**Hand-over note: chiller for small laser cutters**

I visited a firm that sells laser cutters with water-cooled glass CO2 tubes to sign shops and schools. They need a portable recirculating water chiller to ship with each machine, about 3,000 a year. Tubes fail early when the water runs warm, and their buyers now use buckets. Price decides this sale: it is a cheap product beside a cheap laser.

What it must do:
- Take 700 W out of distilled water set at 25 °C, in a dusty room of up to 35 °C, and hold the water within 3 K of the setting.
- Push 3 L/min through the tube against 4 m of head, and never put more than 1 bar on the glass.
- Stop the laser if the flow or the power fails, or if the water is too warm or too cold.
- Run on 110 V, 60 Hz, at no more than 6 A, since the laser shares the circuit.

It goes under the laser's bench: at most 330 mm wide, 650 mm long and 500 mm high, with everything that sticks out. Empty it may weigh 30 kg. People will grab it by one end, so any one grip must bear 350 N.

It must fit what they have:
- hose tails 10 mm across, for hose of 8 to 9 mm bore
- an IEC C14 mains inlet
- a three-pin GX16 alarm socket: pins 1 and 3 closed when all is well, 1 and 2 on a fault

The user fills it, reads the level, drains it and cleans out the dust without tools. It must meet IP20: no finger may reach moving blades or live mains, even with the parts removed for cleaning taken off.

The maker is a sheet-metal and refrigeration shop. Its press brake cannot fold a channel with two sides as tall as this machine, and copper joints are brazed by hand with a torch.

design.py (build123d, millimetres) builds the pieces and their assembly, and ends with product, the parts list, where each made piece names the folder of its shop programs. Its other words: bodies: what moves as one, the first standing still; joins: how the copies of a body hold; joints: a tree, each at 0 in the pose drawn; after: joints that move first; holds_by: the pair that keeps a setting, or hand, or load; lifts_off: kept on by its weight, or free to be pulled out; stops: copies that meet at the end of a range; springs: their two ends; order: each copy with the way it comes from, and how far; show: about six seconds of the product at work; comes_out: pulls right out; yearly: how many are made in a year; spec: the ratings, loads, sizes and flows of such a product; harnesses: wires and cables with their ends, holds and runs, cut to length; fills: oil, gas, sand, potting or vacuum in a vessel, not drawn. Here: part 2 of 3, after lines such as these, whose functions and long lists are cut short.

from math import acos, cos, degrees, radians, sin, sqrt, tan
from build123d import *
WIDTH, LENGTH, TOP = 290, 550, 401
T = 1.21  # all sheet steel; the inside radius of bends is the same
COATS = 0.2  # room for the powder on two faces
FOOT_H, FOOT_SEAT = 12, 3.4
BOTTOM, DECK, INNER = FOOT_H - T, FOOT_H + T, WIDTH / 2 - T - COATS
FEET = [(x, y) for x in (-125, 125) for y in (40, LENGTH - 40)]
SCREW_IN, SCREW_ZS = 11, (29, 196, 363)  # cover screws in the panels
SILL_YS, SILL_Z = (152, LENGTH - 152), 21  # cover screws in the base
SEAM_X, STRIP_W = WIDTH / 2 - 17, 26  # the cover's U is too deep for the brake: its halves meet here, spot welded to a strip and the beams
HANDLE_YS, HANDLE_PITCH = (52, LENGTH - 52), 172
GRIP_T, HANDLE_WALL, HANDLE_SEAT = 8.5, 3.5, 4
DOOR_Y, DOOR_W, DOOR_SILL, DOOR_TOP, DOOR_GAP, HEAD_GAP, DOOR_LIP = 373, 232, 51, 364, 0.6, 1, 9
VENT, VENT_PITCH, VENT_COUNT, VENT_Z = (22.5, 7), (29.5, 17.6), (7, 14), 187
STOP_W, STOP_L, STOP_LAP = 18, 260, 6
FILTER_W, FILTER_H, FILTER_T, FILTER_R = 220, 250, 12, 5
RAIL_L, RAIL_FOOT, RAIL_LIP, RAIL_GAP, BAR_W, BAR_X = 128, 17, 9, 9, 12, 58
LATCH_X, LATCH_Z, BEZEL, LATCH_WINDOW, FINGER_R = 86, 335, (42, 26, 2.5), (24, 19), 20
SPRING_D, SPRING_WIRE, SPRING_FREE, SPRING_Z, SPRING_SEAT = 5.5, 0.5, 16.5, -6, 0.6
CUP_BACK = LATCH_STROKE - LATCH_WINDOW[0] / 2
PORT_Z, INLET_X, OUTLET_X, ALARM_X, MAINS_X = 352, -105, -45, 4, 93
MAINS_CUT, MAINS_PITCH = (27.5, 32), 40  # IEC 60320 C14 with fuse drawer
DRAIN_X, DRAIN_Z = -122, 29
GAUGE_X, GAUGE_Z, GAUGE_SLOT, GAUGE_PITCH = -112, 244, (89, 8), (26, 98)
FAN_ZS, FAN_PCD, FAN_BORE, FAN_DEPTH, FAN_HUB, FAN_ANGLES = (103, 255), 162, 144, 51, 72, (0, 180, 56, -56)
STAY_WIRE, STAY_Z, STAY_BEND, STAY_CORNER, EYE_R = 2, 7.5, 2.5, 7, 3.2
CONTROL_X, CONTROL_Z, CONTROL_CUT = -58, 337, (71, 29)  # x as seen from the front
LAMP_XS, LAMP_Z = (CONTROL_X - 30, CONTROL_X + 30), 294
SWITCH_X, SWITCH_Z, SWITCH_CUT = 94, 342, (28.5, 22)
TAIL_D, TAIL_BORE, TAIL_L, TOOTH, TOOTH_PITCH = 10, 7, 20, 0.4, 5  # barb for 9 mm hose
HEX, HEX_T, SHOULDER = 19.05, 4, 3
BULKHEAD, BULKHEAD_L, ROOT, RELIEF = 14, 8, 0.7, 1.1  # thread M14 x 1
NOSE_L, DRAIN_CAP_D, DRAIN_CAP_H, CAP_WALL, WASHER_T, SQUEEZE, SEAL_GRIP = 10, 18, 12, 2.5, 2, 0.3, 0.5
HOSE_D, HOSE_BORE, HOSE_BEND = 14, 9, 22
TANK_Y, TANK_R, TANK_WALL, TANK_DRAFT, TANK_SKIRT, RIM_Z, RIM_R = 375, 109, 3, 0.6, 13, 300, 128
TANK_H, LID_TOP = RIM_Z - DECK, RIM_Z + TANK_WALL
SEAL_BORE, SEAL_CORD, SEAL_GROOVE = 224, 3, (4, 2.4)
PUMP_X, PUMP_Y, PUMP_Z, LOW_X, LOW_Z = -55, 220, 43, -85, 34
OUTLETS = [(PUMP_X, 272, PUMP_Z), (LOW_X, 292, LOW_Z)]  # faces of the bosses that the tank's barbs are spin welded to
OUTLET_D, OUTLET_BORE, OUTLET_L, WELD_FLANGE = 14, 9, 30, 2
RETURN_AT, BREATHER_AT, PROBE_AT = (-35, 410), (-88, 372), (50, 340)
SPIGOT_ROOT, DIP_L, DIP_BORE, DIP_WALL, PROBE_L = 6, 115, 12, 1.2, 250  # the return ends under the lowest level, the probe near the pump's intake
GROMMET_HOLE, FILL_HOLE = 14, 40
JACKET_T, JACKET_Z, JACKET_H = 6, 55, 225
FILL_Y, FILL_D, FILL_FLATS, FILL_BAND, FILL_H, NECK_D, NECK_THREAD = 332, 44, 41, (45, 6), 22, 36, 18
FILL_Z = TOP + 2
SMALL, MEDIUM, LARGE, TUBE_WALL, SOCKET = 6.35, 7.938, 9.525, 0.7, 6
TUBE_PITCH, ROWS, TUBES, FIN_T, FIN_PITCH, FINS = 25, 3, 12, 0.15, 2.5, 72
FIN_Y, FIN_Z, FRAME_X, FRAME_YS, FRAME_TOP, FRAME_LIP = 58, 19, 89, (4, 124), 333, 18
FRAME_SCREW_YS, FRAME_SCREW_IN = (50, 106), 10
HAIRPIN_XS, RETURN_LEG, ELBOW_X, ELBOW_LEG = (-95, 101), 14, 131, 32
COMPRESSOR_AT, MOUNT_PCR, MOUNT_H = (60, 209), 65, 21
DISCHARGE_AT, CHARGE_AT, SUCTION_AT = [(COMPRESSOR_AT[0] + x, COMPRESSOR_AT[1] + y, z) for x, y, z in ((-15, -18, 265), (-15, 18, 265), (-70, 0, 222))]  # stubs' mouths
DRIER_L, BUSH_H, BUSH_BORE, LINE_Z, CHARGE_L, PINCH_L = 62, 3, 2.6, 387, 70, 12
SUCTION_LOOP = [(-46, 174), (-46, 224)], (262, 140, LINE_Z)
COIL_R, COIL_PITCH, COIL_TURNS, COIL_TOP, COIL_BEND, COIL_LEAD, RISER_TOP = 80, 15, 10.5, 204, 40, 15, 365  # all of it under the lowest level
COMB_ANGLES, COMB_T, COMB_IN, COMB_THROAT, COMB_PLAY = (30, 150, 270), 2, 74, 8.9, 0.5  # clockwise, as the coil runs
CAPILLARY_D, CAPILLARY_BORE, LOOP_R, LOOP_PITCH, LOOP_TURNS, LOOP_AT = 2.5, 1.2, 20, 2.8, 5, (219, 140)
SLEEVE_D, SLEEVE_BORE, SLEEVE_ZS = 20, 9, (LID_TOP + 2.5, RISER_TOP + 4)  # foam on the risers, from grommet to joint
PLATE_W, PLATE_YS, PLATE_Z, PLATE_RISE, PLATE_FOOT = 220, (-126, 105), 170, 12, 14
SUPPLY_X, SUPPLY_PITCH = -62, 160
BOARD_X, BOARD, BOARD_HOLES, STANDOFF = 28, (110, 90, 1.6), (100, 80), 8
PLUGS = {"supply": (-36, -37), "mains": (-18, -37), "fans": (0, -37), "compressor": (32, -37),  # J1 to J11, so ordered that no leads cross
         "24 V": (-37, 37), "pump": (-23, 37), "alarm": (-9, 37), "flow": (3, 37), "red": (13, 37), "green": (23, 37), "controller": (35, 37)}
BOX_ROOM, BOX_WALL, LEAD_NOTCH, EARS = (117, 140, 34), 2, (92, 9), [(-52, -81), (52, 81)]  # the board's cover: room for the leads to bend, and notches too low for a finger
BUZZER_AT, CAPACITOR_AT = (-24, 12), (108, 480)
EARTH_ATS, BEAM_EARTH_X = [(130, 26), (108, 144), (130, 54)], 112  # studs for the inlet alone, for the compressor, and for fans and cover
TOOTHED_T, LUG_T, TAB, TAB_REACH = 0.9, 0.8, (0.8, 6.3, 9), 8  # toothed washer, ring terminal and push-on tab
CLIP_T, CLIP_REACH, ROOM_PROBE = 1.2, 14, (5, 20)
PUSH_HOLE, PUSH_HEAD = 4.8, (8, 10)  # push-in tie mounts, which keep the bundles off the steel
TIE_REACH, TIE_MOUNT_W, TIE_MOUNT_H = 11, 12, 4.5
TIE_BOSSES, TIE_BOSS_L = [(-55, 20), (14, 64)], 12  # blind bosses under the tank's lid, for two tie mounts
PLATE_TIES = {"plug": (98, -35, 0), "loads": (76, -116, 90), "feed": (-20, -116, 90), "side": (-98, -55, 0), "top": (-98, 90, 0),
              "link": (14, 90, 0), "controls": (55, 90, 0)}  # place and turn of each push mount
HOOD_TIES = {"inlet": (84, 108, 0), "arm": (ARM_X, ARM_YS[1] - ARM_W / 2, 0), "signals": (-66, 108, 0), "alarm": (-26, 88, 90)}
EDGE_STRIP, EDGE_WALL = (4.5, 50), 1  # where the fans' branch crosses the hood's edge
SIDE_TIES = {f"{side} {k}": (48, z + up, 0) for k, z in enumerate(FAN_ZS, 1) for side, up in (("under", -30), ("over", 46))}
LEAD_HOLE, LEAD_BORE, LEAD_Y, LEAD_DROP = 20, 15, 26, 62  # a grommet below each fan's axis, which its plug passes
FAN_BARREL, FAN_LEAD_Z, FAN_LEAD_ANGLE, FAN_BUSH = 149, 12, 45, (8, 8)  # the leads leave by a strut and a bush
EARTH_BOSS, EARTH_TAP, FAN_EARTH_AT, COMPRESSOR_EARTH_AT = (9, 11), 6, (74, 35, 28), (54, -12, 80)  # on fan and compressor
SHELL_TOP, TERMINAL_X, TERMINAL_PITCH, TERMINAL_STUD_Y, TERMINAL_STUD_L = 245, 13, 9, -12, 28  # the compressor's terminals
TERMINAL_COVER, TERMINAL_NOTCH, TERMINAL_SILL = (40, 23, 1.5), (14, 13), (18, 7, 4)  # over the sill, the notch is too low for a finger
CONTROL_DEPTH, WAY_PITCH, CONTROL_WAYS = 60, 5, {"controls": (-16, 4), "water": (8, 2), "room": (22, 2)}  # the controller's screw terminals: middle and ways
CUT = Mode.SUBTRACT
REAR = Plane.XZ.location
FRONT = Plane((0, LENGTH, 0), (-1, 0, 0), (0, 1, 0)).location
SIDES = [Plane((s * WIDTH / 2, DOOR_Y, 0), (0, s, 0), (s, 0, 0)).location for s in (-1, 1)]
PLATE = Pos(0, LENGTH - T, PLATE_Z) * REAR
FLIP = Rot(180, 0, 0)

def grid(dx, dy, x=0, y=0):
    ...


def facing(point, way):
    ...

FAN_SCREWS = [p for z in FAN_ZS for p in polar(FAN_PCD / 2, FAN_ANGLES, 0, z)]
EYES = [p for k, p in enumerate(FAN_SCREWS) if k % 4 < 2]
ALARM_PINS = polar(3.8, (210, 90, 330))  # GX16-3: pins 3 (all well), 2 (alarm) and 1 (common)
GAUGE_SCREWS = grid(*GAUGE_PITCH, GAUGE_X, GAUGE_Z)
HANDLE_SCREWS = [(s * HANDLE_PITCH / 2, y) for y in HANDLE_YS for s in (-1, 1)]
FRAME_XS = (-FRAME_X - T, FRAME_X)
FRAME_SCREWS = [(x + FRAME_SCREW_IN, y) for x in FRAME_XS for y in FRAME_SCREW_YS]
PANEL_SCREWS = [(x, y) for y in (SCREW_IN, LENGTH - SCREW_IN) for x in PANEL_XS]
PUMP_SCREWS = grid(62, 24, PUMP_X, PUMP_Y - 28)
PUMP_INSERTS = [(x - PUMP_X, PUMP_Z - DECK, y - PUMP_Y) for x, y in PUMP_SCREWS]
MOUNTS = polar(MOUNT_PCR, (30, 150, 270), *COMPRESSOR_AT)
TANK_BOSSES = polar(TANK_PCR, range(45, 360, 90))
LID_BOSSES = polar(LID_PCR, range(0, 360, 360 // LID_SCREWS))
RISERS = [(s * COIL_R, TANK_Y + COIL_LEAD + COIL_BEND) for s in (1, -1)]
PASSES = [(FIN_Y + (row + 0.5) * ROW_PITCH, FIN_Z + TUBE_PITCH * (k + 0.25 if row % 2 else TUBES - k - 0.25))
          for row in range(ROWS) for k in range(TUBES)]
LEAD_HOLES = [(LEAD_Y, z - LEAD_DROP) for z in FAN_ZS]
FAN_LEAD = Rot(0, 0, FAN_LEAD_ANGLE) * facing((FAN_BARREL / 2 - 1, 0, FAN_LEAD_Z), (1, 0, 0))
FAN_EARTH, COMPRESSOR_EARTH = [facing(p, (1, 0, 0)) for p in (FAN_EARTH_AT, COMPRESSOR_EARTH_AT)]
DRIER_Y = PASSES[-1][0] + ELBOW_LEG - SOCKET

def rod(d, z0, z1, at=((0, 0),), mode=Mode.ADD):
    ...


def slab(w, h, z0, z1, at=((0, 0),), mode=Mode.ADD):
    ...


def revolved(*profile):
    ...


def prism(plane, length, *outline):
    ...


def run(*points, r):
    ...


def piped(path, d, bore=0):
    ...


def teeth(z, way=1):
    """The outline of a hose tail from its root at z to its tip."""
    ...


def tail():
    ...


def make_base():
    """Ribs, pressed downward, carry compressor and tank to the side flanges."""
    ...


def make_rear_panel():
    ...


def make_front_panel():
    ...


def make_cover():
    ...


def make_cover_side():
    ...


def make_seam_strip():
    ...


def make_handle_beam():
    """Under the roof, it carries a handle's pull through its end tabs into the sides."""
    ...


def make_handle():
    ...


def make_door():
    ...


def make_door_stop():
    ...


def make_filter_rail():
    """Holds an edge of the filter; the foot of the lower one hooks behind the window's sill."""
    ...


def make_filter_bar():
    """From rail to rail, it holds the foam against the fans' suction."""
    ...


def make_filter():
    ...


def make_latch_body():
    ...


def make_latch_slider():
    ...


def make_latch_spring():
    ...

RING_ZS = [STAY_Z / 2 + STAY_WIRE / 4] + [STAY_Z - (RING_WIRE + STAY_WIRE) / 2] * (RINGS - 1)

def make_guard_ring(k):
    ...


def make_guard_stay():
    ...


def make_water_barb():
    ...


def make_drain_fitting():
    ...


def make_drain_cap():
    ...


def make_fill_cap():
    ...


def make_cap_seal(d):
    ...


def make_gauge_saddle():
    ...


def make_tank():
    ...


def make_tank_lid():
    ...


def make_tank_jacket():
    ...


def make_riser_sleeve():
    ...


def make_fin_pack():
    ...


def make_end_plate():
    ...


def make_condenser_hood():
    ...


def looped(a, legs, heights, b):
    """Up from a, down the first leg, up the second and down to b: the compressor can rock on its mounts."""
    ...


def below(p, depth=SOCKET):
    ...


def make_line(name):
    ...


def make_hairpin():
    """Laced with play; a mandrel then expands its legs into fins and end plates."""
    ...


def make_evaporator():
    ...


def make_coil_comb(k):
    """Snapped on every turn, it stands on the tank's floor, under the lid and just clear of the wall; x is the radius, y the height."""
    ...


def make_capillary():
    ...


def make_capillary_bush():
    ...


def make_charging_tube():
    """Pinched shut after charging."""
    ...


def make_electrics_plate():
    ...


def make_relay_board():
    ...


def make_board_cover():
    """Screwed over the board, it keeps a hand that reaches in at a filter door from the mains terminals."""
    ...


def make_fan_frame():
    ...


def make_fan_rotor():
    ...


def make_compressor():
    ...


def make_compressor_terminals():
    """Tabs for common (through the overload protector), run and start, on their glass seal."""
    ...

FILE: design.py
def make_terminal_cover():
    d, high, wall = TERMINAL_COVER
    with BuildPart() as cover:
        rod(d, 0, high)
        fillet(cover.edges().sort_by(Axis.Z)[-1], wall)
        rod(d - 2 * wall, 0, high - wall, mode=CUT)
        slab(TERMINAL_NOTCH[0], d / 2, 0, TERMINAL_NOTCH[1], [(0, d / 2)], CUT)
        rod(4.5, 0, high, [(0, TERMINAL_STUD_Y)], CUT)
    return cover.part


def make_terminal_sill():
    """Die-cut rubber, grooved for the cover's wall at both sides of the notch."""
    (w, deep, high), (d, _, wall) = TERMINAL_SILL, TERMINAL_COVER
    with BuildPart() as sill:
        slab(w, deep, 0, high, [(0, d / 2 - wall)])
        add(make_terminal_cover(), mode=CUT)
    return sill.part


def make_compressor_mount():
    return revolved((4.5, 0), (11, 0), (11, 14), (7, 14), (7, 17), (9, 17), (8, MOUNT_H), (4.5, MOUNT_H))


def make_drier():
    a, b, n = SMALL / 2 + 0.04, CAPILLARY_D / 2 + 0.04, DRIER_L
    return revolved((a, 0), (a + 0.8, 0), (a + 0.8, 7), (8, 13), (8, n - 18), (b + 1, n - 9), (b + 1, n), (b, n), (b, n - 10), (7.2, n - 18.5), (7.2, 13.5), (a, 7.5))


def make_pump():
    """The inlet looks along +z; the foot is toward +y."""
    down = PUMP_Z - DECK
    with BuildPart() as pump:
        rod(56, -24, 0)
        rod(50, -82, -24)
        slab(74, 6, -48, -8, [(0, down - 3)])
        slab(30, 8, -48, -8, [(0, down - 6)])
        add(tail())
        with Locations(facing((-18, 0, -12), (0, -1, 0))):
            rod(14, 0, 32)
            with Locations((0, 0, 32)):
                add(tail())
            rod(TAIL_BORE, 0, 32 + TAIL_L, mode=CUT)
        rod(46, -18, -6, mode=CUT)
        rod(TAIL_BORE, -6, TAIL_L, mode=CUT)
        with Locations(*[facing(p, (0, -1, 0)) for p in PUMP_INSERTS]):
            rod(4, 0, 6, mode=CUT)
    return pump.part


def make_flow_switch():
    with BuildPart() as switch:
        rod(22, -25, 25)
        slab(12, 10, -18, 18, [(0, 13)])  # reed contact
        with Locations(Pos(0, 0, 25), Pos(0, 0, -25) * FLIP):
            add(tail())
        Hole(TAIL_BORE / 2)
    return switch.part


def make_tank_barb():
    with BuildPart() as barb:
        rod(OUTLET_BORE - 0.1, -3, 0)
        add(revolved((0, 0), (OUTLET_D / 2, 0), (OUTLET_D / 2, WELD_FLANGE), *teeth(WELD_FLANGE), (0, WELD_FLANGE + TAIL_L)))
        Hole(TAIL_BORE / 2)
    return barb.part


def make_hose_tee():
    with BuildPart() as tee:
        Box(12, 16, 16)
        with Locations(*[facing((0, 0, 0), way) for way in ((0, 1, 0), (0, -1, 0), (0, 0, 1))]):
            with Locations((0, 0, 8)):
                add(tail())
            rod(TAIL_BORE, -TAIL_BORE / 2 - 0.5, 8 + TAIL_L, mode=CUT)
    return tee.part


SWITCH_Y, TEE_Y, SIGHT_Y, SIGHT_Z = 105, 64, T + HOSE_D / 2 - 0.2, 322
TAIL_Y, LID_HOSE_Z = BULKHEAD_L + 1, LID_TOP + SPIGOT_ROOT + 1
# Each hose: the corners of its way, and the pieces at its two ends
HOSES = {
    "Suction hose": ([(PUMP_X, OUTLETS[0][1] - WELD_FLANGE - 1, PUMP_Z), (PUMP_X, PUMP_Y + 1, PUMP_Z)], "Tank barb-1", "Pump-1"),
    "Delivery hose": ([(PUMP_X - 18, PUMP_Y - 12, PUMP_Z + 33), (PUMP_X - 18, PUMP_Y - 12, PORT_Z), (OUTLET_X, 120, PORT_Z), (OUTLET_X, TAIL_Y, PORT_Z)], "Pump-1", "Water barb-2"),
    "Inlet hose": ([(INLET_X, TAIL_Y, PORT_Z), (INLET_X, SWITCH_Y - 26, PORT_Z)], "Water barb-1", "Flow switch-1"),
    "Return hose": ([(INLET_X, SWITCH_Y + 26, PORT_Z), (INLET_X, 230, PORT_Z), (*RETURN_AT, PORT_Z), (*RETURN_AT, LID_HOSE_Z)], "Flow switch-1", "Tank lid-1"),
    "Low hose": ([(LOW_X, OUTLETS[1][1] - WELD_FLANGE - 1, LOW_Z), (LOW_X, 255, LOW_Z), (DRAIN_X, 215, DRAIN_Z), (DRAIN_X, TEE_Y + 9, DRAIN_Z)], "Tank barb-2", "Hose tee-1"),
    "Drain hose": ([(DRAIN_X, TEE_Y - 9, DRAIN_Z), (DRAIN_X, TAIL_Y, DRAIN_Z)], "Hose tee-1", "Drain fitting-1"),
    "Sight hose": ([(DRAIN_X, TEE_Y, DRAIN_Z + 9), (DRAIN_X, TEE_Y, 80), (GAUGE_X, SIGHT_Y, 150), (GAUGE_X, SIGHT_Y, SIGHT_Z), (-123, 55, SIGHT_Z), (-123, 220, SIGHT_Z),
                    (-120, 290, PORT_Z), (*BREATHER_AT, PORT_Z), (*BREATHER_AT, LID_HOSE_Z)], "Hose tee-1", "Tank lid-1"),
}


def make_hose(name):
    points = HOSES[name][0]
    return piped(run(*points, r=HOSE_BEND) if len(points) > 2 else [Edge.make_line(*points)], HOSE_D, HOSE_BORE)


def make_hose_clip():
    with BuildPart() as clip:
        rod(HOSE_D + 0.8, 5, 11)
        slab(3, 4, 5, 11, [(HOSE_D / 2 + 1, 0)])  # the pinched ear
        rod(HOSE_D - 0.4, 5, 11, mode=CUT)
    return clip.part


def make_suction_sleeve():
    return piped(looped(below(SUCTION_AT, -8), *SUCTION_LOOP, (*RISERS[1], SLEEVE_ZS[1])), SLEEVE_D, MEDIUM)


def make_cable_tie():
    """Round the capillary's loops."""
    bundle = (LOOP_TURNS - 1) * LOOP_PITCH
    with BuildPart() as tie:
        with BuildSketch():
            SlotCenterToCenter(bundle, CAPILLARY_D + 2)
            SlotCenterToCenter(bundle, CAPILLARY_D, mode=CUT)
        extrude(amount=1.25, both=True)
        slab(4.5, 3.5, -2.2, 2.2, [(0, CAPILLARY_D / 2 + 2)])  # its head
    return tie.part


def make_grommet(bore, panel, hole=GROMMET_HOLE, rim=2.5):
    r = hole / 2
    return revolved((bore / 2, rim), (r + 2.5, rim), (r + 2.5, 0), (r + 0.15, 0), (r + 0.15, -panel), (r + 1.2, -panel), (r - 0.5, -panel - 2.5), (bore / 2, -panel - 2.5))


def make_probe():
    return revolved((0, -PROBE_L), (2, -PROBE_L), (3, 2 - PROBE_L), (3, 2.5), (4.5, 2.5), (4.5, 12), (0, 12))


def make_foot():
    with BuildPart() as foot:
        add(revolved((2.65, 0), (12.5, 0), (10.5, -FOOT_H), (5.5, -FOOT_H), (5.5, -FOOT_SEAT), (6.3, -FOOT_SEAT), (6.3, 1 - FOOT_SEAT), (2.65, 1 - FOOT_SEAT)))
        fillet(foot.edges().group_by(Axis.Z)[0].sort_by(SortBy.LENGTH)[-1], 1.2)
    return foot.part


def make_mains_inlet():
    """IEC 60320 C14, fuse drawer uppermost: seen from outside, earth is the lowest pin and the fused live the right-hand one."""
    with BuildPart() as inlet:
        with BuildSketch():
            RectangleRounded(31, 35, 2)
            with Locations((-MAINS_PITCH / 2, 0), (MAINS_PITCH / 2, 0)):
                Circle(4.5)
            make_hull()
        extrude(amount=3)
        slab(MAINS_CUT[0] - 0.4, MAINS_CUT[1] - 0.4, -24, 0)
        add(prism(Plane.XY.offset(3), 33, (-12.3, 3.3), (12.3, 3.3), (12.3, -8.3), (7.3, -13.3), (-7.3, -13.3), (-12.3, -8.3)), mode=CUT)
        slab(2, 4, -14, 1.5, [(-7, -3), (7, -3), (0, -7)])
        slab(0.8, 4.8, -32, -24, [(-7, -3), (7, -3), (0, -7)])
        slab(24, 8, 1.5, 3, [(0, 10.2)], CUT)
        slab(23, 7, 1.5, 3, [(0, 10.2)])
        with Locations((-MAINS_PITCH / 2, 0, 3), (MAINS_PITCH / 2, 0, 3)):
            CounterSinkHole(1.7, 3.36, counter_sink_angle=90)
    return inlet.part


def make_alarm_socket():
    return revolved((6.6, 9), (7.6, 9), (8, 8.6), (8, 2), (9.5, 1.6), (9.5, 0), (8, 0), (8, -9), (6.6, -9))


def make_alarm_insert():
    with BuildPart() as insert:
        rod(13.2, -9, 1)
        rod(2, -9, 1, ALARM_PINS, CUT)
    return insert.part


def make_alarm_pins():
    with BuildPart() as pins:
        rod(2, -13, 7.5, ALARM_PINS)
    return pins.part


def barbs(cut, width, depth):
    """Snaps that spring out behind the panel."""
    for s in (-1, 1):
        add(prism(Plane.XZ, width, (s * (cut / 2 - 0.3), -T - 0.05), (s * (cut / 2 + 0.6), -T - 0.05), (s * (cut / 2 - 0.3), -depth)))


def make_controller():
    with BuildPart() as unit:
        slab(78, 34.5, 0, 5)
        chamfer(unit.faces().sort_by(Axis.Z)[-1].edges(), 1.5)
        slab(CONTROL_CUT[0] - 0.4, CONTROL_CUT[1] - 0.4, -CONTROL_DEPTH, 0)
        slab(CONTROL_CUT[0], 16, -CONTROL_DEPTH, 9 - CONTROL_DEPTH, [(0, CONTROL_CUT[1] / 2)], CUT)  # step over the terminals' screws
        for x, ways in CONTROL_WAYS.values():
            with Locations((x, 0, -CONTROL_DEPTH)), GridLocations(WAY_PITCH, 0, ways, 1):
                slab(3, 3, 0, 1, mode=CUT)
                with Locations(facing((0, 0, 4.5), (0, 1, 0))):
                    rod(3.6, 4, 8, mode=CUT)
        barbs(CONTROL_CUT[0], 12, 16)
        slab(46, 19, 4, 5, [(-11, 0)], CUT)
        slab(15, 7, 5, 6, [(23, 6), (23, -4)])  # keys
    return unit.part


def make_display():
    with BuildPart() as window:
        slab(46, 19, 4, 4.8, [(-11, 0)])
    return window.part


def make_switch_housing():
    with BuildPart() as housing:
        slab(31, 25, 0, 2.2)
        fillet(housing.edges().filter_by(Axis.Z), 1)
        slab(SWITCH_CUT[0] - 0.3, SWITCH_CUT[1] - 0.3, -17, 0)
        barbs(SWITCH_CUT[0], 10, 11)
        slab(26.2, 20.3, -5.6, 2.2, mode=CUT)
        slab(0.8, 6.3, -26, -17, grid(10, 11, 5))
    return housing.part


def make_switch_rocker():
    with BuildPart() as rocker:
        with Locations(Pos(0, 0, 1.1) * Rot(0, -8, 0)):
            add(prism(Plane.XZ, 20, (0, 1.4), (12.4, 3.2), (12.7, -2), (-12.7, -2), (-12.4, 3.2)))
    return rocker.part


def make_lamp():
    with BuildPart() as lamp:
        add(revolved((0, -22), (4.3, -22), (4.3, -10), (5, -10), (5, 0), (6.2, 0), (5.7, 9), (0, 9)))
        fillet(lamp.edges().sort_by(Axis.Z)[-1], 1.2)
        slab(0.5, 2.8, -28, -22, [(-2.5, 0), (2.5, 0)])
    return lamp.part


def make_power_supply():
    with BuildPart() as supply:
        slab(52, SUPPLY_PITCH - 18, 0, 30)
        chamfer(supply.edges().filter_by(Axis.Y).group_by(Axis.Z)[-1], 3)
        slab(40, SUPPLY_PITCH + 12, 0, 2)
        rod(4.5, 0, 2, [(0, -SUPPLY_PITCH / 2), (0, SUPPLY_PITCH / 2)], CUT)
    return supply.part


def make_capacitor():
    with BuildPart() as capacitor:
        rod(40, 0, 94)
        rod(8, -10, 0)
        rod(42, 86, 108)  # cap over the terminals
    return capacitor.part


def make_earth_tab():
    with BuildPart() as tab:
        rod(8.5, 0, LUG_T)
        slab(TAB_REACH, TAB[1], 0, LUG_T, [(TAB_REACH / 2, 0)])
        slab(*TAB[:2], 0, 3 + TAB[2], [(TAB_REACH, 0)])
        rod(4.3, 0, LUG_T, mode=CUT)
    return tab.part


def make_edge_strip():
    with BuildPart() as strip:
        slab(*EDGE_STRIP, -T - EDGE_WALL, T + EDGE_WALL, [(EDGE_WALL - EDGE_STRIP[0] / 2, 0)])
        fillet(strip.edges().filter_by(Axis.Y).group_by(Axis.X)[-1], EDGE_WALL)
        slab(*EDGE_STRIP, -T, T, [(-EDGE_STRIP[0] / 2, 0)], CUT)
    return strip.part


def make_push_mount():
    """The bundle lies along y, and the tie passes under it through the head."""
    r, catch = PUSH_HOLE / 2, -T - COATS
    with BuildPart() as mount:
        slab(*PUSH_HEAD, 0, TIE_MOUNT_H)
        slab(PUSH_HEAD[0], 5, CLIP_T, TIE_MOUNT_H - CLIP_T, mode=CUT)
        add(revolved((0, 0), (r - 0.1, 0), (r - 0.1, catch), (r + 0.5, catch), (r - 1, catch - 3.5), (0, catch - 3.5)))
        slab(1.6, 2 * PUSH_HOLE, catch - 3.5, 0, mode=CUT)  # two barbed legs, which spring through the hole
    return mount.part


def make_tie_mount():
    """The tie passes under the deck between its two rails."""
    length, at = TIE_REACH + 8, [((2 - TIE_REACH) / 2, 0)]
    with BuildPart() as mount:
        slab(length, TIE_MOUNT_W, 0, TIE_MOUNT_H, at)
        slab(length, TIE_MOUNT_W - 2 * CLIP_T, CLIP_T, TIE_MOUNT_H, at, CUT)
        slab(6, TIE_MOUNT_W, TIE_MOUNT_H - CLIP_T, TIE_MOUNT_H, [(-TIE_REACH, 0)])
        rod(4.4, 0, CLIP_T, mode=CUT)
    return mount.part


def clip_eye(d):
    return facing((-CLIP_REACH, 0, d / 2 + CLIP_T + 0.2), (0, 1, 0))


def make_cable_clip(d):
    with BuildPart() as clip:
        slab(CLIP_REACH + 5, 10, 0, CLIP_T, [((5 - CLIP_REACH) / 2, 0)])
        rod(4.4, 0, CLIP_T, mode=CUT)
        with Locations(clip_eye(d)):
            rod(d + 2 * CLIP_T, -5, 5)
            rod(d, -5, 5, mode=CUT)
    return clip.part


def make_socket_screw(d, length, head):
    with BuildPart() as screw:
        rod(head, 0, d)
        chamfer(screw.edges().sort_by(Axis.Z)[-1], d / 10)
        rod(d, -length, 0)
        with BuildSketch(Plane.XY.offset(d)):
            RegularPolygon((d - 1) / 2, 6, major_radius=False)
        extrude(amount=-0.55 * d, mode=CUT)
    return screw.part


def make_pan_screw(d, length, head, high):
    with BuildPart() as screw:
        rod(head, 0, high)
        fillet(screw.edges().sort_by(Axis.Z)[-1], 0.55 * high)
        rod(d, -length, 0)
        with PolarLocations(0, 2, angular_range=180):
            slab(head / 2, d / 5, 0.4 * high, high, mode=CUT)
    return screw.part


def make_inlet_screw():
    with BuildPart() as screw:
        add(revolved((0, 0), (3.36, 0), (1.5, -1.86), (1.5, -8), (0, -8)))
        with BuildSketch():
            RegularPolygon(1, 6, major_radius=False)
        extrude(amount=-1.2, mode=CUT)
    return screw.part

def make_nut(d, flats, high):
    with BuildPart() as nut:
        with BuildSketch():
            RegularPolygon(flats / 2, 6, major_radius=False)
            Circle(d / 2, mode=CUT)
        extrude(amount=high)
    return nut.part


def make_mount_bolt():
    with BuildPart() as bolt:
        add(make_nut(6, 10, 4))
        rod(6, -35, 4)
    return bolt.part


def make_ring(bore, d, high):
    """Washers, sleeves, standoffs and, with no bore, studs and discs."""
    with BuildPart() as ring:
        rod(d, 0, high)
        if bore:
            rod(bore, 0, high, mode=CUT)
    return ring.part


def make_lid_seal():
    with BuildPart() as seal:
        Torus((SEAL_BORE + SEAL_CORD) / 2, SEAL_CORD / 2)
    return seal.part


# ---- Places

def between(a, b, x, way):
    """For a U that joins two condenser tubes."""
    return Plane((x, *a), (0, b[0] - a[0], b[1] - a[1]), (way, 0, 0)).location


def copies(places, piece):
    return [place * piece for place in places]


FANS = [REAR * Pos(0, z, -T) * FLIP for z in FAN_ZS]
GUARDS = [REAR * Pos(0, z) for z in FAN_ZS]
LATCHES = [side * Pos(s * LATCH_X, LATCH_Z) * Rot(0, 0, 90 - 90 * s) for side in SIDES for s in (-1, 1)]
BULKHEADS = [REAR * Pos(x, PORT_Z) * Rot(0, 0, 30) for x in (INLET_X, OUTLET_X)] + [REAR * Pos(DRAIN_X, DRAIN_Z)]
LAMPS = [FRONT * Pos(x, LAMP_Z) for x in LAMP_XS]
ALARM, MAINS = REAR * Pos(ALARM_X, PORT_Z), REAR * Pos(MAINS_X, PORT_Z)
CONTROL, SWITCH = FRONT * Pos(CONTROL_X, CONTROL_Z), FRONT * Pos(SWITCH_X, SWITCH_Z)
RELAYS, SUPPLY = PLATE * Pos(BOARD_X, 0, PLATE_RISE - T + STANDOFF), PLATE * Pos(SUPPLY_X, 0, PLATE_RISE)
BOARD_COVER = PLATE * Pos(BOARD_X, 0, PLATE_RISE)
COMBS = [Pos(0, TANK_Y) * Rot(0, 0, -a) * REAR for a in COMB_ANGLES]
PANEL_SEATS = [Pos(*p, BOTTOM) * FLIP for p in PANEL_SCREWS]
DRAIN_CAP = BULKHEADS[2] * Pos(0, 0, HEX_T + NOSE_L + WASHER_T - SQUEEZE + CAP_WALL - DRAIN_CAP_H)
COVER_SCREWS = [facing((s * WIDTH / 2, y, z), (s, 0, 0)) for s in (-1, 1) for y, z in [(y, z) for y in (SCREW_IN, LENGTH - SCREW_IN) for z in SCREW_ZS] + [(y, SILL_Z) for y in SILL_YS]]
COVER_SCREWS += [Pos(0, y, TOP) for y in (SCREW_IN, LENGTH - SCREW_IN)]
EARTHS = [Pos(*p, DECK) for p in EARTH_ATS] + [Pos(BEAM_EARTH_X, HANDLE_YS[1], TOP - 2 * T) * FLIP]
UNIT_EARTHS = [fan * FAN_EARTH for fan in FANS] + [Pos(*COMPRESSOR_AT) * COMPRESSOR_EARTH]
TERMINALS, SIDE = Pos(*COMPRESSOR_AT) * Pos(TERMINAL_X, 0, SHELL_TOP), Plane.YZ.offset(FRAME_X).location
HOOD_SEATS, LID_SEATS = [Pos(*p, FRAME_TOP + T) for p in FRAME_SCREWS], [(x, TANK_Y + y, LID_TOP) for x, y in LID_BOSSES + TIE_BOSSES]
TIE_SEATS = {LID_SEATS[k]: turn for k, turn in ((9, 0), (0, 0), (1, 180), (6, 180), (10, 0), (3, 0), (11, -45))}  # screws that hold a tie mount: three for mains, three for 24 V, one for the probes
TIE_MOUNTS = [Pos(*p) * Rot(0, 0, turn) for p, turn in TIE_SEATS.items()]
PUSH_MOUNTS = {name: face * Pos(x, y) * Rot(0, 0, turn)
               for face, ties in ((PLATE * Pos(0, 0, PLATE_RISE), PLATE_TIES), (Pos(0, 0, FRAME_TOP + T), HOOD_TIES), (SIDE * Pos(0, 0, T), SIDE_TIES)) for name, (x, y, turn) in ties.items()}
PROBE_SEAT = LID_SEATS[4]  # holds the room probe in the air behind a filter
AIR_PROBE = Pos(*PROBE_SEAT) * clip_eye(ROOM_PROBE[0]) * Pos(0, 0, -ROOM_PROBE[1] / 2)
CLIPS = [facing(p, Vector(q) - Vector(p)) for points, _, _ in HOSES.values() for p, q in (points[:2], points[:-3:-1])]

if __name__ == "__main__":
    ring, frame_screw, tapping = make_guard_ring, make_pan_screw(4, 6, 8, 3.1), make_pan_screw(4.2, 13, 8, 3.5)
    assembly = Compound(children=[
        Location() * make_base(),  # Base-1
        REAR * make_rear_panel(),  # Rear panel-1
        FRONT * make_front_panel(),  # Front panel-1
        PLATE * make_electrics_plate(),  # Electrics plate-1
        Location() * make_cover(),  # Cover-1
        Location() * make_cover_side(),  # Cover side-1
        Pos(SEAM_X, LENGTH / 2, TOP - T) * make_seam_strip(),  # Seam strip-1
        *copies(COVER_SCREWS, make_pan_screw(4, 8, 8, 3.1)),  # Cover screw
        *copies([p * Pos(0, 0, 0.9) for p in PANEL_SEATS], make_pan_screw(4, 8, 8, 3.1)),  # Panel screw
        *copies([Pos(*p, FOOT_H) for p in FEET], make_foot()),  # Foot
        *copies([Pos(*p, FOOT_H - FOOT_SEAT) for p in FEET], make_ring(5.3, 12.6, 1)),  # Foot washer
        *copies([Pos(*p, FOOT_H - FOOT_SEAT) * FLIP for p in FEET], make_pan_screw(5, 10, 9.5, 3.7)),  # Foot screw
        *copies([Pos(0, y, TOP) for y in HANDLE_YS], make_handle()),  # Handle
        *copies([Pos(0, y, TOP - T) for y in HANDLE_YS], make_handle_beam()),  # Handle beam
        *copies([Pos(*p, TOP + HANDLE_SEAT) for p in HANDLE_SCREWS], make_ring(6.4, 12, 1.6)),  # Handle washer
        *copies([Pos(*p, TOP + HANDLE_SEAT + 1.6) for p in HANDLE_SCREWS], make_socket_screw(6, 20, 10)),  # Handle screw
        *copies([Pos(*p, TOP - 2 * T) * FLIP for p in HANDLE_SCREWS] + [Pos(*p, z) for z in (DECK + MOUNT_H, FOOT_H - 1.6) for p in MOUNTS], make_ring(6.4, 18, 1.6)),  # Large washer
        *copies([Pos(*p, TOP - 2 * T - 1.6) * FLIP for p in HANDLE_SCREWS] + [Pos(*p, DECK + MOUNT_H + 1.6) for p in MOUNTS], make_nut(6, 10, 7)),  # Lock nut
        *copies([side * Pos(s * (DOOR_W / 2 + DOOR_GAP - STOP_LAP + STOP_W / 2), VENT_Z, -T) for side in SIDES for s in (-1, 1)], make_door_stop()),  # Door stop
        *copies(SIDES, make_door()),  # Door
        *copies([side * Pos(0, VENT_Z, -T) * Rot(0, 0, a) * Pos(-FILTER_H / 2, 0) for side in SIDES for a in (90, 270)], make_filter_rail()),  # Filter rail
        *copies([side * Pos(s * BAR_X, VENT_Z, -2 * T - RAIL_GAP) for side in SIDES for s in (-1, 1)], make_filter_bar()),  # Filter bar
        *copies([side * Pos(0, VENT_Z, -T) for side in SIDES], make_filter()),  # Filter
        *copies(LATCHES, make_latch_body()),  # Latch body
        *copies(LATCHES, make_latch_slider()),  # Latch slider
        *copies([p * facing((CUP_BACK, 0, SPRING_Z), (-1, 0, 0)) for p in LATCHES], make_latch_spring()),  # Latch spring
        *copies(FANS, make_fan_frame()),  # Fan frame
        *copies(FANS, make_ring(0, FAN_HUB, 1)),  # Fan hub plate
        *copies(FANS, make_fan_rotor()),  # Fan rotor
        *copies([p * FAN_LEAD for p in FANS], make_ring(0, *FAN_BUSH)),  # Fan lead bush
        *copies([g * Rot(0, 0, a) for g in GUARDS for a in (0, 180)], make_guard_stay()),  # Guard stay
        *copies([g * Pos(0, 0, RING_ZS[0]) for g in GUARDS], ring(0)),  # Guard ring A
        *copies([g * Pos(0, 0, RING_ZS[1]) for g in GUARDS], ring(1)),  # Guard ring B
        *copies([g * Pos(0, 0, RING_ZS[2]) for g in GUARDS], ring(2)),  # Guard ring C
        *copies([g * Pos(0, 0, RING_ZS[3]) for g in GUARDS], ring(3)),  # Guard ring D
        *copies([g * Pos(0, 0, RING_ZS[4]) for g in GUARDS], ring(4)),  # Guard ring E
        *copies([g * Pos(0, 0, RING_ZS[5]) for g in GUARDS], ring(5)),  # Guard ring F
        *copies([g * Pos(0, 0, RING_ZS[6]) for g in GUARDS], ring(6)),  # Guard ring G
        *copies([g * Pos(0, 0, RING_ZS[7]) for g in GUARDS], ring(7)),  # Guard ring H
        *copies([g * Pos(0, 0, RING_ZS[8]) for g in GUARDS], ring(8)),  # Guard ring I
        *copies([REAR * Pos(*p, STAY_WIRE) for p in EYES], make_ring(4.3, 9, 0.8)),  # Guard washer
        *copies([REAR * Pos(*p, STAY_WIRE + 0.8 if p in EYES else 0) for p in FAN_SCREWS], make_socket_screw(4, 10, 7)),  # Fan screw
        *copies([REAR * Pos(GAUGE_X, GAUGE_Z + s * GAUGE_PITCH[1] / 2, -T) * FLIP for s in (-1, 1)], make_gauge_saddle()),  # Gauge saddle
        *copies([REAR * Pos(*p) for p in GAUGE_SCREWS], make_socket_screw(4, 10, 7)),  # Gauge screw
        *copies(BULKHEADS[:2], make_water_barb()),  # Water barb
        BULKHEADS[2] * make_drain_fitting(),  # Drain fitting-1
        *copies([p * Pos(0, 0, -T) * FLIP for p in BULKHEADS], make_nut(BULKHEAD, 17, 4)),  # Bulkhead nut
        DRAIN_CAP * make_drain_cap(),  # Drain cap-1
        DRAIN_CAP * Pos(0, 0, DRAIN_CAP_H - CAP_WALL) * make_cap_seal(BULKHEAD),  # Drain seal-1
        MAINS * make_mains_inlet(),  # Mains inlet-1
        *copies([MAINS * Pos(s * MAINS_PITCH / 2, 0, 3) for s in (-1, 1)], make_inlet_screw()),  # Inlet screw
        ALARM * make_alarm_socket(),  # Alarm socket-1
        ALARM * make_alarm_insert(),  # Alarm insert-1
        ALARM * make_alarm_pins(),  # Alarm pins-1
        ALARM * Pos(0, 0, -T) * FLIP * make_nut(16, 19, 2.5),  # Alarm nut-1
        CONTROL * make_controller(),  # Controller-1
        CONTROL * make_display(),  # Display-1
        SWITCH * make_switch_housing(),  # Switch housing-1
        SWITCH * make_switch_rocker(),  # Switch rocker-1
        LAMPS[0] * make_lamp(),  # Red lamp-1
        LAMPS[1] * make_lamp(),  # Green lamp-1
        *copies([p * Pos(0, 0, -T) * FLIP for p in LAMPS], make_nut(10, 16, 5)),  # Lamp nut
        Plane.YZ.location * Pos(FIN_Y, FIN_Z, -((FINS - 1) * FIN_PITCH + FIN_T) / 2) * make_fin_pack(),  # Fin pack-1
        *copies([Plane.YZ.offset(x).location for x in FRAME_XS], make_end_plate()),  # End plate
        *copies([SIDE * Pos(*p, T) for p in LEAD_HOLES], make_grommet(LEAD_BORE, T, LEAD_HOLE)),  # Lead grommet
        Location() * make_condenser_hood(),  # Condenser hood-1
        Pos(FRAME_X + FRAME_LIP, FRAME_SCREW_YS[0], FRAME_TOP) * make_edge_strip(),  # Edge strip-1
        *copies([Pos(*p, FOOT_H) * FLIP for p in FRAME_SCREWS] + HOOD_SEATS, frame_screw),  # Condenser screw
        *copies([between(a, b, HAIRPIN_XS[1], -1) for a, b in zip(PASSES[::2], PASSES[1::2])], make_hairpin()),  # Hairpin
        *copies([between(a, b, HAIRPIN_XS[1] - SOCKET, 1) for a, b in zip(PASSES[1::2], PASSES[2::2])], make_line("return_bend")),  # Return bend
        *copies([Pos(0, *PASSES[0]), Pos(0, *PASSES[-1]) * Rot(-90, 0, 0)], make_line("condenser_elbow")),  # Condenser elbow
        facing((ELBOW_X, DRIER_Y, PASSES[-1][1]), (0, 1, 0)) * make_drier(),  # Drier-1
        Location() * make_capillary(),  # Capillary-1
        Pos(ELBOW_X - LOOP_PITCH * (LOOP_TURNS / 2 - 0.25), LOOP_AT[0] + LOOP_R, LOOP_AT[1] + LOOP_R) * REAR * make_cable_tie(),  # Cable tie-1
        Pos(*RISERS[0], RISER_TOP) * make_capillary_bush(),  # Capillary bush-1
        Location() * make_evaporator(),  # Evaporator-1
        COMBS[0] * make_coil_comb(0),  # Coil comb A-1
        COMBS[1] * make_coil_comb(1),  # Coil comb B-1
        COMBS[2] * make_coil_comb(2),  # Coil comb C-1
        *copies([Pos(*p, SLEEVE_ZS[0]) for p in RISERS], make_riser_sleeve()),  # Riser sleeve
        Location() * make_line("suction_line"),  # Suction line-1
        Location() * make_suction_sleeve(),  # Suction sleeve-1
        Location() * make_line("discharge_line"),  # Discharge line-1
        Pos(*below(CHARGE_AT)) * make_charging_tube(),  # Charging tube-1
        Pos(*COMPRESSOR_AT) * make_compressor(),  # Compressor-1
        TERMINALS * make_compressor_terminals(),  # Compressor terminals-1
        TERMINALS * make_terminal_cover(),  # Terminal cover-1
        TERMINALS * make_terminal_sill(),  # Terminal sill-1
        TERMINALS * Pos(0, TERMINAL_STUD_Y, TERMINAL_COVER[1]) * make_nut(4, 7, 3.2),  # Terminal nut-1
        *copies([Pos(*p, DECK) for p in MOUNTS], make_compressor_mount()),  # Compressor mount
        *copies([Pos(*p, DECK) for p in MOUNTS], make_ring(6.4, 9, MOUNT_H)),  # Mount sleeve
        *copies([Pos(*p, FOOT_H - 1.6) * FLIP for p in MOUNTS], make_mount_bolt()),  # Mount bolt
        Pos(0, TANK_Y, DECK) * make_tank(),  # Tank-1
        *copies([facing(p, (0, -1, 0)) for p in OUTLETS], make_tank_barb()),  # Tank barb
        Pos(0, TANK_Y, JACKET_Z) * make_tank_jacket(),  # Tank jacket-1
        Pos(0, TANK_Y, RIM_Z) * make_tank_lid(),  # Tank lid-1
        Pos(0, TANK_Y, RIM_Z - SEAL_GROOVE[1] / 2) * make_lid_seal(),  # Lid seal-1
        *copies([Pos(*p) * Pos(0, 0, CLIP_T * (p in [*TIE_SEATS, PROBE_SEAT])) for p in LID_SEATS], tapping),  # Lid screw
        *copies([Pos(x, TANK_Y + y, FOOT_H) * FLIP for x, y in TANK_BOSSES], tapping),  # Tank screw
        *copies([Pos(*p, LID_TOP) for p in RISERS], make_grommet(LARGE - 0.6, TANK_WALL)),  # Riser grommet
        Pos(*PROBE_AT, LID_TOP) * make_grommet(5.4, TANK_WALL),  # Probe grommet-1
        Pos(*PROBE_AT, LID_TOP) * make_probe(),  # Water probe-1
        Pos(*PROBE_SEAT) * make_cable_clip(ROOM_PROBE[0]),  # Probe clip-1
        AIR_PROBE * make_ring(0, *ROOM_PROBE),  # Room probe-1
        Pos(0, FILL_Y, TOP) * make_grommet(NECK_D - 0.6, T, FILL_HOLE, 1.5),  # Filler grommet-1
        Pos(0, FILL_Y, FILL_Z) * make_fill_cap(),  # Fill cap-1
        Pos(0, FILL_Y, FILL_Z + FILL_H - CAP_WALL) * make_cap_seal(NECK_D),  # Fill seal-1
        Pos(PUMP_X, PUMP_Y, PUMP_Z) * Rot(-90, 0, 0) * make_pump(),  # Pump-1
        *copies([Pos(*p, FOOT_H) * FLIP for p in PUMP_SCREWS], frame_screw),  # Pump screw
        Pos(INLET_X, SWITCH_Y, PORT_Z) * REAR * make_flow_switch(),  # Flow switch-1
        Pos(DRAIN_X, TEE_Y, DRAIN_Z) * make_hose_tee(),  # Hose tee-1
        Location() * make_hose("Suction hose"),  # Suction hose-1
        Location() * make_hose("Delivery hose"),  # Delivery hose-1
        Location() * make_hose("Inlet hose"),  # Inlet hose-1
        Location() * make_hose("Return hose"),  # Return hose-1
        Location() * make_hose("Low hose"),  # Low hose-1
        Location() * make_hose("Drain hose"),  # Drain hose-1
        Location() * make_hose("Sight hose"),  # Sight hose-1
        *copies(CLIPS, make_hose_clip()),  # Hose clip
        RELAYS * make_relay_board(),  # Relay board-1
        *copies([RELAYS * Pos(*p, -STANDOFF) for p in grid(*BOARD_HOLES)], make_ring(3, 4.2, STANDOFF)),  # Standoff
        *copies([RELAYS * Pos(*p, BOARD[2]) for p in grid(*BOARD_HOLES)], make_pan_screw(3, 6, 5.6, 2.4)),  # Board screw
        BOARD_COVER * make_board_cover(),  # Board cover-1
        *copies([BOARD_COVER * Pos(*p, BOX_WALL) for p in EARS], frame_screw),  # Board cover screw
        SUPPLY * make_power_supply(),  # Power supply-1
        *copies([SUPPLY * Pos(0, s * SUPPLY_PITCH / 2, 2) for s in (-1, 1)], frame_screw),  # Supply screw
        Pos(*CAPACITOR_AT, DECK) * make_capacitor(),  # Run capacitor-1
        Pos(*CAPACITOR_AT, FOOT_H) * FLIP * make_nut(8, 13, 4),  # Capacitor nut-1
        *copies([p * Pos(0, 0, -T) for p in EARTHS], make_ring(0, 4, 12)),  # Earth stud
        *copies(EARTHS + PANEL_SEATS + UNIT_EARTHS, make_ring(4.3, 8, TOOTHED_T)),  # Toothed washer
        EARTHS[3] * Pos(0, 0, TOOTHED_T) * make_earth_tab(),  # Earth tab-1
        *copies([p * Pos(0, 0, TOOTHED_T + LUG_T) for p in EARTHS], make_nut(4, 7, 5)),  # Earth nut
        *copies([p * Pos(0, 0, TOOTHED_T + LUG_T) for p in UNIT_EARTHS], frame_screw),  # Earth screw
        *copies(TIE_MOUNTS, make_tie_mount()),  # Tie mount
        *copies(PUSH_MOUNTS.values(), make_push_mount()),  # Push mount
    ])


# ---- The product

def n(piece, *numbers):
    """Names of copies: n("Foot", 4) is all four, n("Foot", 2, 3) the second to the third."""
    first, last = (1, *numbers)[-2:]
    return [f"{piece}-{k}" for k in range(first, last + 1)]


def made(name, material, finish, **more):
    return {name: {"folder": name.lower().replace(" ", "_"), "material": material, "finish": finish, **more}}


def bought(name, what, material, finish, grams, **more):
    return {name: {"bought": what, "material": material, "finish": finish, "grams": grams, **more}}


def thread(male, d, pitch, z0, z1, at=((0, 0),)):
    return [{"male": male, "d": d, "pitch": pitch, "from": [x, y, z0], "to": [x, y, z1]} for x, y in at]


def point(place, *local):
    return [round(v, 3) for v in (place * Pos(*local)).position]


def way(place, *local):
    return [round(b - a, 3) for a, b in zip(point(place, 0, 0, 0), point(place, *local))]


def earth_thread(boss):
    return [{"male": False, "d": 4, "pitch": 0.7, "from": point(boss, 0, 0, 0), "to": point(boss, 0, 0, -EARTH_TAP)}]


def joined(how, firsts, seconds):
    firsts, seconds = ([c] if isinstance(c, str) else c for c in (firsts, seconds))
    return [[a, b, how] for a, b in zip(firsts, seconds * (len(firsts) // len(seconds)))]


def put(names, source=None, travel=40, **more):
    step = {"put": [names] if isinstance(names, str) else names, **more}
    return {**step, "from": list(source), "travel": travel} if source else step


def group(name, *steps):
    return {"group": name, "steps": list(steps)}


UP, DOWN, BACK, AHEAD, LEFT, RIGHT = (0, 0, 1), (0, 0, -1), (0, -1, 0), (0, 1, 0), (-1, 0, 0), (1, 0, 0)
STEEL, WHITE, LETTERS = "steel DC01", "#f4f4f2 paint", "ABCDEFGHI"
FAN = "mains axial fan 172 x 150 x 51, 110 V 35 W, 300 m3/h, impedance protected"
COMPRESSOR = "hermetic rotary compressor R-134a, 110 V 300 W, 840 W cooling, with accumulator and overload protector"
GX16, ROCKER = "GX16 panel socket, 3 pins, 125 V 7 A, front mounted", "lit rocker switch 31 x 25, cut-out 28.5 x 22, 2-pole, 16 A, 110 V"
THERMOSTAT = "chiller temperature controller 71 x 29, 24 V 2 W, inputs for water and room probe, cooling relay with 3 min start delay, alarm relay that opens on warm or cold water"
MOUNT, RUBBER_FOOT = "compressor mounting grommet 22 x 21 with steel sleeve", "screw-on rubber foot 25 x 12 with steel washer, for M5"
HOSE_ENDS = [(f"{name}-1", end) for name, (_, *ends) in HOSES.items() for end in ends]
HAIRPINS, BENDS = n("Hairpin", ROWS * TUBES // 2), n("Return bend", ROWS * TUBES // 2 - 1)


def guard_steps(k):
    return [group(f"guard {k}", put([f"Guard ring {c}-{k}" for c in LETTERS]), put(n("Guard stay", 2 * k - 1, 2 * k), BACK)), put(f"@guard {k}", BACK)]


def door_steps(k):
    side, pair, out = SIDES[k - 1], (2 * k - 1, 2 * k), way(SIDES[k - 1], 0, 0, 1)
    return [group(f"door {k}", put(f"Door-{k}"), put(n("Filter rail", *pair), way(side, 0, 0, -1)), put(n("Filter bar", *pair), way(side, 0, 0, -1)),
                  put(f"Filter-{k}", AHEAD, 240), put(n("Latch body", *pair), out)),
            put(f"@door {k}", turn={"at": point(side, 0, DOOR_SILL, 0), "axis": way(side, 1, 0, 0), "angle": 12}, path=[way(side, 0, 12, 2.5), way(side, 0, 0, 60)]),
            put(n("Latch slider", *pair), way(side, 0, 0, -1), 20), put(n("Latch spring", *pair), way(side, 0, 0, -1), 20)]


# ---- Wiring
# Mains runs along the right side and under the board, 24 V along the left and over it. Plugs part the front panel and every unit from the two trunks.

def end(on, by, at, out, **more):
    return {"on": on, "by": by, "at": at, "out": out, **more}


def board(*names):
    return {name: {"board": "Relay board-1", "ref": f"J{list(PLUGS).index(name) + 1}", **KEYED.get(name, {})} for name in names}


def lug(on, seat, out):
    return end(on, "ring M4", point(seat, 0, 0, TOOTHED_T), out, row=way(seat, 0, 0, 1))


def controller(name):
    return end("Controller-1", "ferrule", point(CONTROL, CONTROL_WAYS[name][0], 0, -CONTROL_DEPTH), BACK, row=RIGHT, pitch=WAY_PITCH)


def sockets(*names):
    """A trunk's halves of the plug pairs, each named for the harness that it takes."""
    return {name: {"by": by, "at": at, "out": out, "row": row, "mates": f"{name}.plug"} for name in names for by, at, out, row in [PAIRS[name]]}


def plug(name, trunk):
    by, at, out, row = PAIRS[name]
    return {"plug": {"by": by, "at": at, "out": [-v for v in out], "row": row, "mates": f"{trunk}.{name}"}}


def tie(on, place, d):
    """Round a bundle of diameter d."""
    return {"tie": on, "at": point(place, 0, 0, TIE_MOUNT_H + d / 2), "along": way(place, 0, 1, 0)}


def sheet_ties(d, *names):
    return {f"{name} tie": tie(f"Push mount-{list(PUSH_MOUNTS).index(name) + 1}", PUSH_MOUNTS[name], d) for name in names}


def lid_ties(d, *numbers):
    return {f"lid {k}": tie(f"Tie mount-{k}", TIE_MOUNTS[k - 1] * Pos(-TIE_REACH, 0), d) for k in numbers}


def sleeved(*via, cover="sleeve"):
    return {"via": via, "cover": cover}


def cores(a, b, wires, first=1, second=1):
    """Wires to successive pins of two ends, from the pins named onward."""
    return [[net, f"{a}.{first + k}", f"{b}.{second + k}", wire, amps] for k, (net, wire, amps) in enumerate(wires)]


def circuit(size, amps, colours):
    return [(net, f"{size} {colour}", amps) for net, colour in colours.items()]


COMPRESSOR_A, START_A, FAN_A, SUPPLY_A, PUMP_A, CONTROL_A = 3, 1.5, 0.5, 1.2, 2.5, 0.2
AC, DC = {"AC_L": "brown", "AC_N": "blue"}, {"+24V": "red", "GND": "black"}
LINE, SWITCHED = [circuit("AWG16", COMPRESSOR_A + 2 * FAN_A + SUPPLY_A, nets) for nets in ({"LINE_L": "brown", "LINE_N": "blue"}, AC)]
COOLING = circuit("AWG18", COMPRESSOR_A, {"AC_L_SWITCHED": "black", "AC_N": "blue"})
BOTH_FANS, ONE_FAN, PUMPING = circuit("AWG20", 2 * FAN_A, AC), circuit("AWG20", FAN_A, AC), circuit("AWG20", PUMP_A, DC)
INTERLOCK = circuit("AWG24", 1, {"ALARM_COMMON": "black", "ALARM_FAULT": "yellow", "ALARM_GOOD": "red"})
FLOW = circuit("AWG24", 0.03, {"FLOW": "white", "WATER_OK": "grey"})

EARTH, FAN_EARTH_WIRE = "AWG16 green-yellow", "AWG20 green-yellow"
# Plug pairs: housing, place, the way to the trunk, and the row of pins. Mini-Fit is for mains only, and no two but the fans' are alike.
PAIRS = {
    "Front mains": ("Mini-Fit 2x3", (104, 522, 190), UP, RIGHT), "Capacitor": ("Mini-Fit 2x1", (114, 492, 185), UP, RIGHT),
    **{f"Fan {k}": ("Mini-Fit 3", (110, 32, z), UP, AHEAD) for k, z in enumerate(FAN_ZS, 1)},
    "Front link": ("Micro-Fit 2x4", (-20, 522, 310), LEFT, AHEAD), "Pump": ("Micro-Fit 2x1", (-88, 210, 250), UP, AHEAD),
    "Alarm": ("JST SM 3", (-4, 58, 345), AHEAD, RIGHT), "Flow": ("JST SM 2", (-70, 66, 346), AHEAD, RIGHT),
}
MAINS_TRUNK, SIGNAL_TRUNK = "Mains trunk", "24 V trunk"
KEYED = {name: {"keyed": f"{colour} housing and header"} for name, colour in (("flow", "white"), ("red", "red"), ("green", "green"))}


def notch(name):
    """Where a connector's leads pass the notch of the board's cover."""
    x, y = PLUGS[name]
    return point(BOARD_COVER, x, (BOX_ROOM[1] + BOX_WALL) / 2 * y / abs(y), LEAD_NOTCH[1] / 2)


def fan_lead(k):
    bush, (y, z), name = FANS[k - 1] * FAN_LEAD, LEAD_HOLES[k - 1], f"Fan {k}"
    return {"name": name, "after": f"Toothed washer-{10 + k}",
            "ends": {"motor": end(f"Fan lead bush-{k}", "lead", point(bush, 0, 0, FAN_BUSH[1]), way(bush, 0, 0, 1)),
                     "frame": lug(f"Fan frame-{k}", UNIT_EARTHS[k - 1], DOWN), **plug(name, MAINS_TRUNK)},
            "holds": {"fork": {"at": (FRAME_X - 5, y, z), "along": RIGHT}},
            "runs": [["motor", 32, "fork"], ["frame", 19, "fork"], sleeved("fork", 75, "plug")],
            "wires": [*cores("plug", "motor", ONE_FAN), ["PE", "plug.3", "frame.1", FAN_EARTH_WIRE]]}


HARNESSES = [
    fan_lead(1), fan_lead(2),
    {"name": "Alarm", "after": "Alarm nut-1",
     "ends": {"pins": end("Alarm pins-1", "solder", point(ALARM, 0, 0, -13), AHEAD, pins={str(3 - k): point(ALARM, *p, -13) for k, p in enumerate(ALARM_PINS)}), **plug("Alarm", SIGNAL_TRUNK)},
     "runs": [sleeved("pins", 37, "plug", cover="shrink")], "wires": cores("plug", "pins", INTERLOCK)},
    {"name": "Flow", "after": "Hose clip-1",
     "ends": {"reed": end("Flow switch-1", "lead", (INLET_X, SWITCH_Y - 18, PORT_Z + 15), BACK), **plug("Flow", SIGNAL_TRUNK)},
     "runs": [["reed", 90, (-92, 40, 358), "plug"]], "wires": cores("plug", "reed", FLOW)},
    {"name": "Pump", "after": "Hose clip-1",
     "ends": {"motor": end("Pump-1", "lead", (PUMP_X - 25, PUMP_Y - 72, PUMP_Z), LEFT), **plug("Pump", SIGNAL_TRUNK)},
     "holds": {f"hose {k}": {"tie": "Delivery hose-1", "at": (PUMP_X - 27.2, PUMP_Y - 12, z), "along": UP} for k, z in ((1, 115), (2, 205))},
     "runs": [sleeved("motor", 115, "hose 1", 91, "hose 2", 38, "plug", cover="grey sleeve")], "wires": cores("plug", "motor", PUMPING)},
    {"name": "Capacitor", "after": "Capacitor nut-1",
     "ends": {"can": end("Run capacitor-1", "lead", (*CAPACITOR_AT, DECK + 108), UP), **plug("Capacitor", MAINS_TRUNK)},
     "runs": [sleeved("can", 58, "plug")], "wires": cores("plug", "can", circuit("AWG18", START_A, {"AC_N": "blue", "START": "white"}))},
    {"name": "Compressor earth", "after": "Toothed washer-13",
     "ends": {"stud": lug("Earth stud-2", EARTHS[1], AHEAD), "shell": lug("Compressor-1", UNIT_EARTHS[2], BACK)},
     "runs": [["stud", 88, (110, 171, 48), "shell"]], "wires": [["PE", "stud.1", "shell.1", EARTH]]},
    {"name": "Supply input", "after": "Supply screw-1",
     "ends": {"unit": end("Power supply-1", "lead", point(SUPPLY, 14, 9 - SUPPLY_PITCH / 2, 15), DOWN), **board("supply")},
     "runs": [["unit", 100, (-28, 522, 74), notch("supply"), "supply"]], "wires": cores("supply", "unit", circuit("AWG18", SUPPLY_A, AC))},
    {"name": "Supply output", "after": "Supply screw-1",
     "ends": {"unit": end("Power supply-1", "lead", point(SUPPLY, 14, SUPPLY_PITCH / 2 - 9, 15), UP), **board("24 V")},
     "runs": [["unit", 100, (-28, 528, 264), notch("24 V"), "24 V"]], "wires": cores("unit", "24 V", circuit("AWG18", PUMP_A + CONTROL_A, DC))},
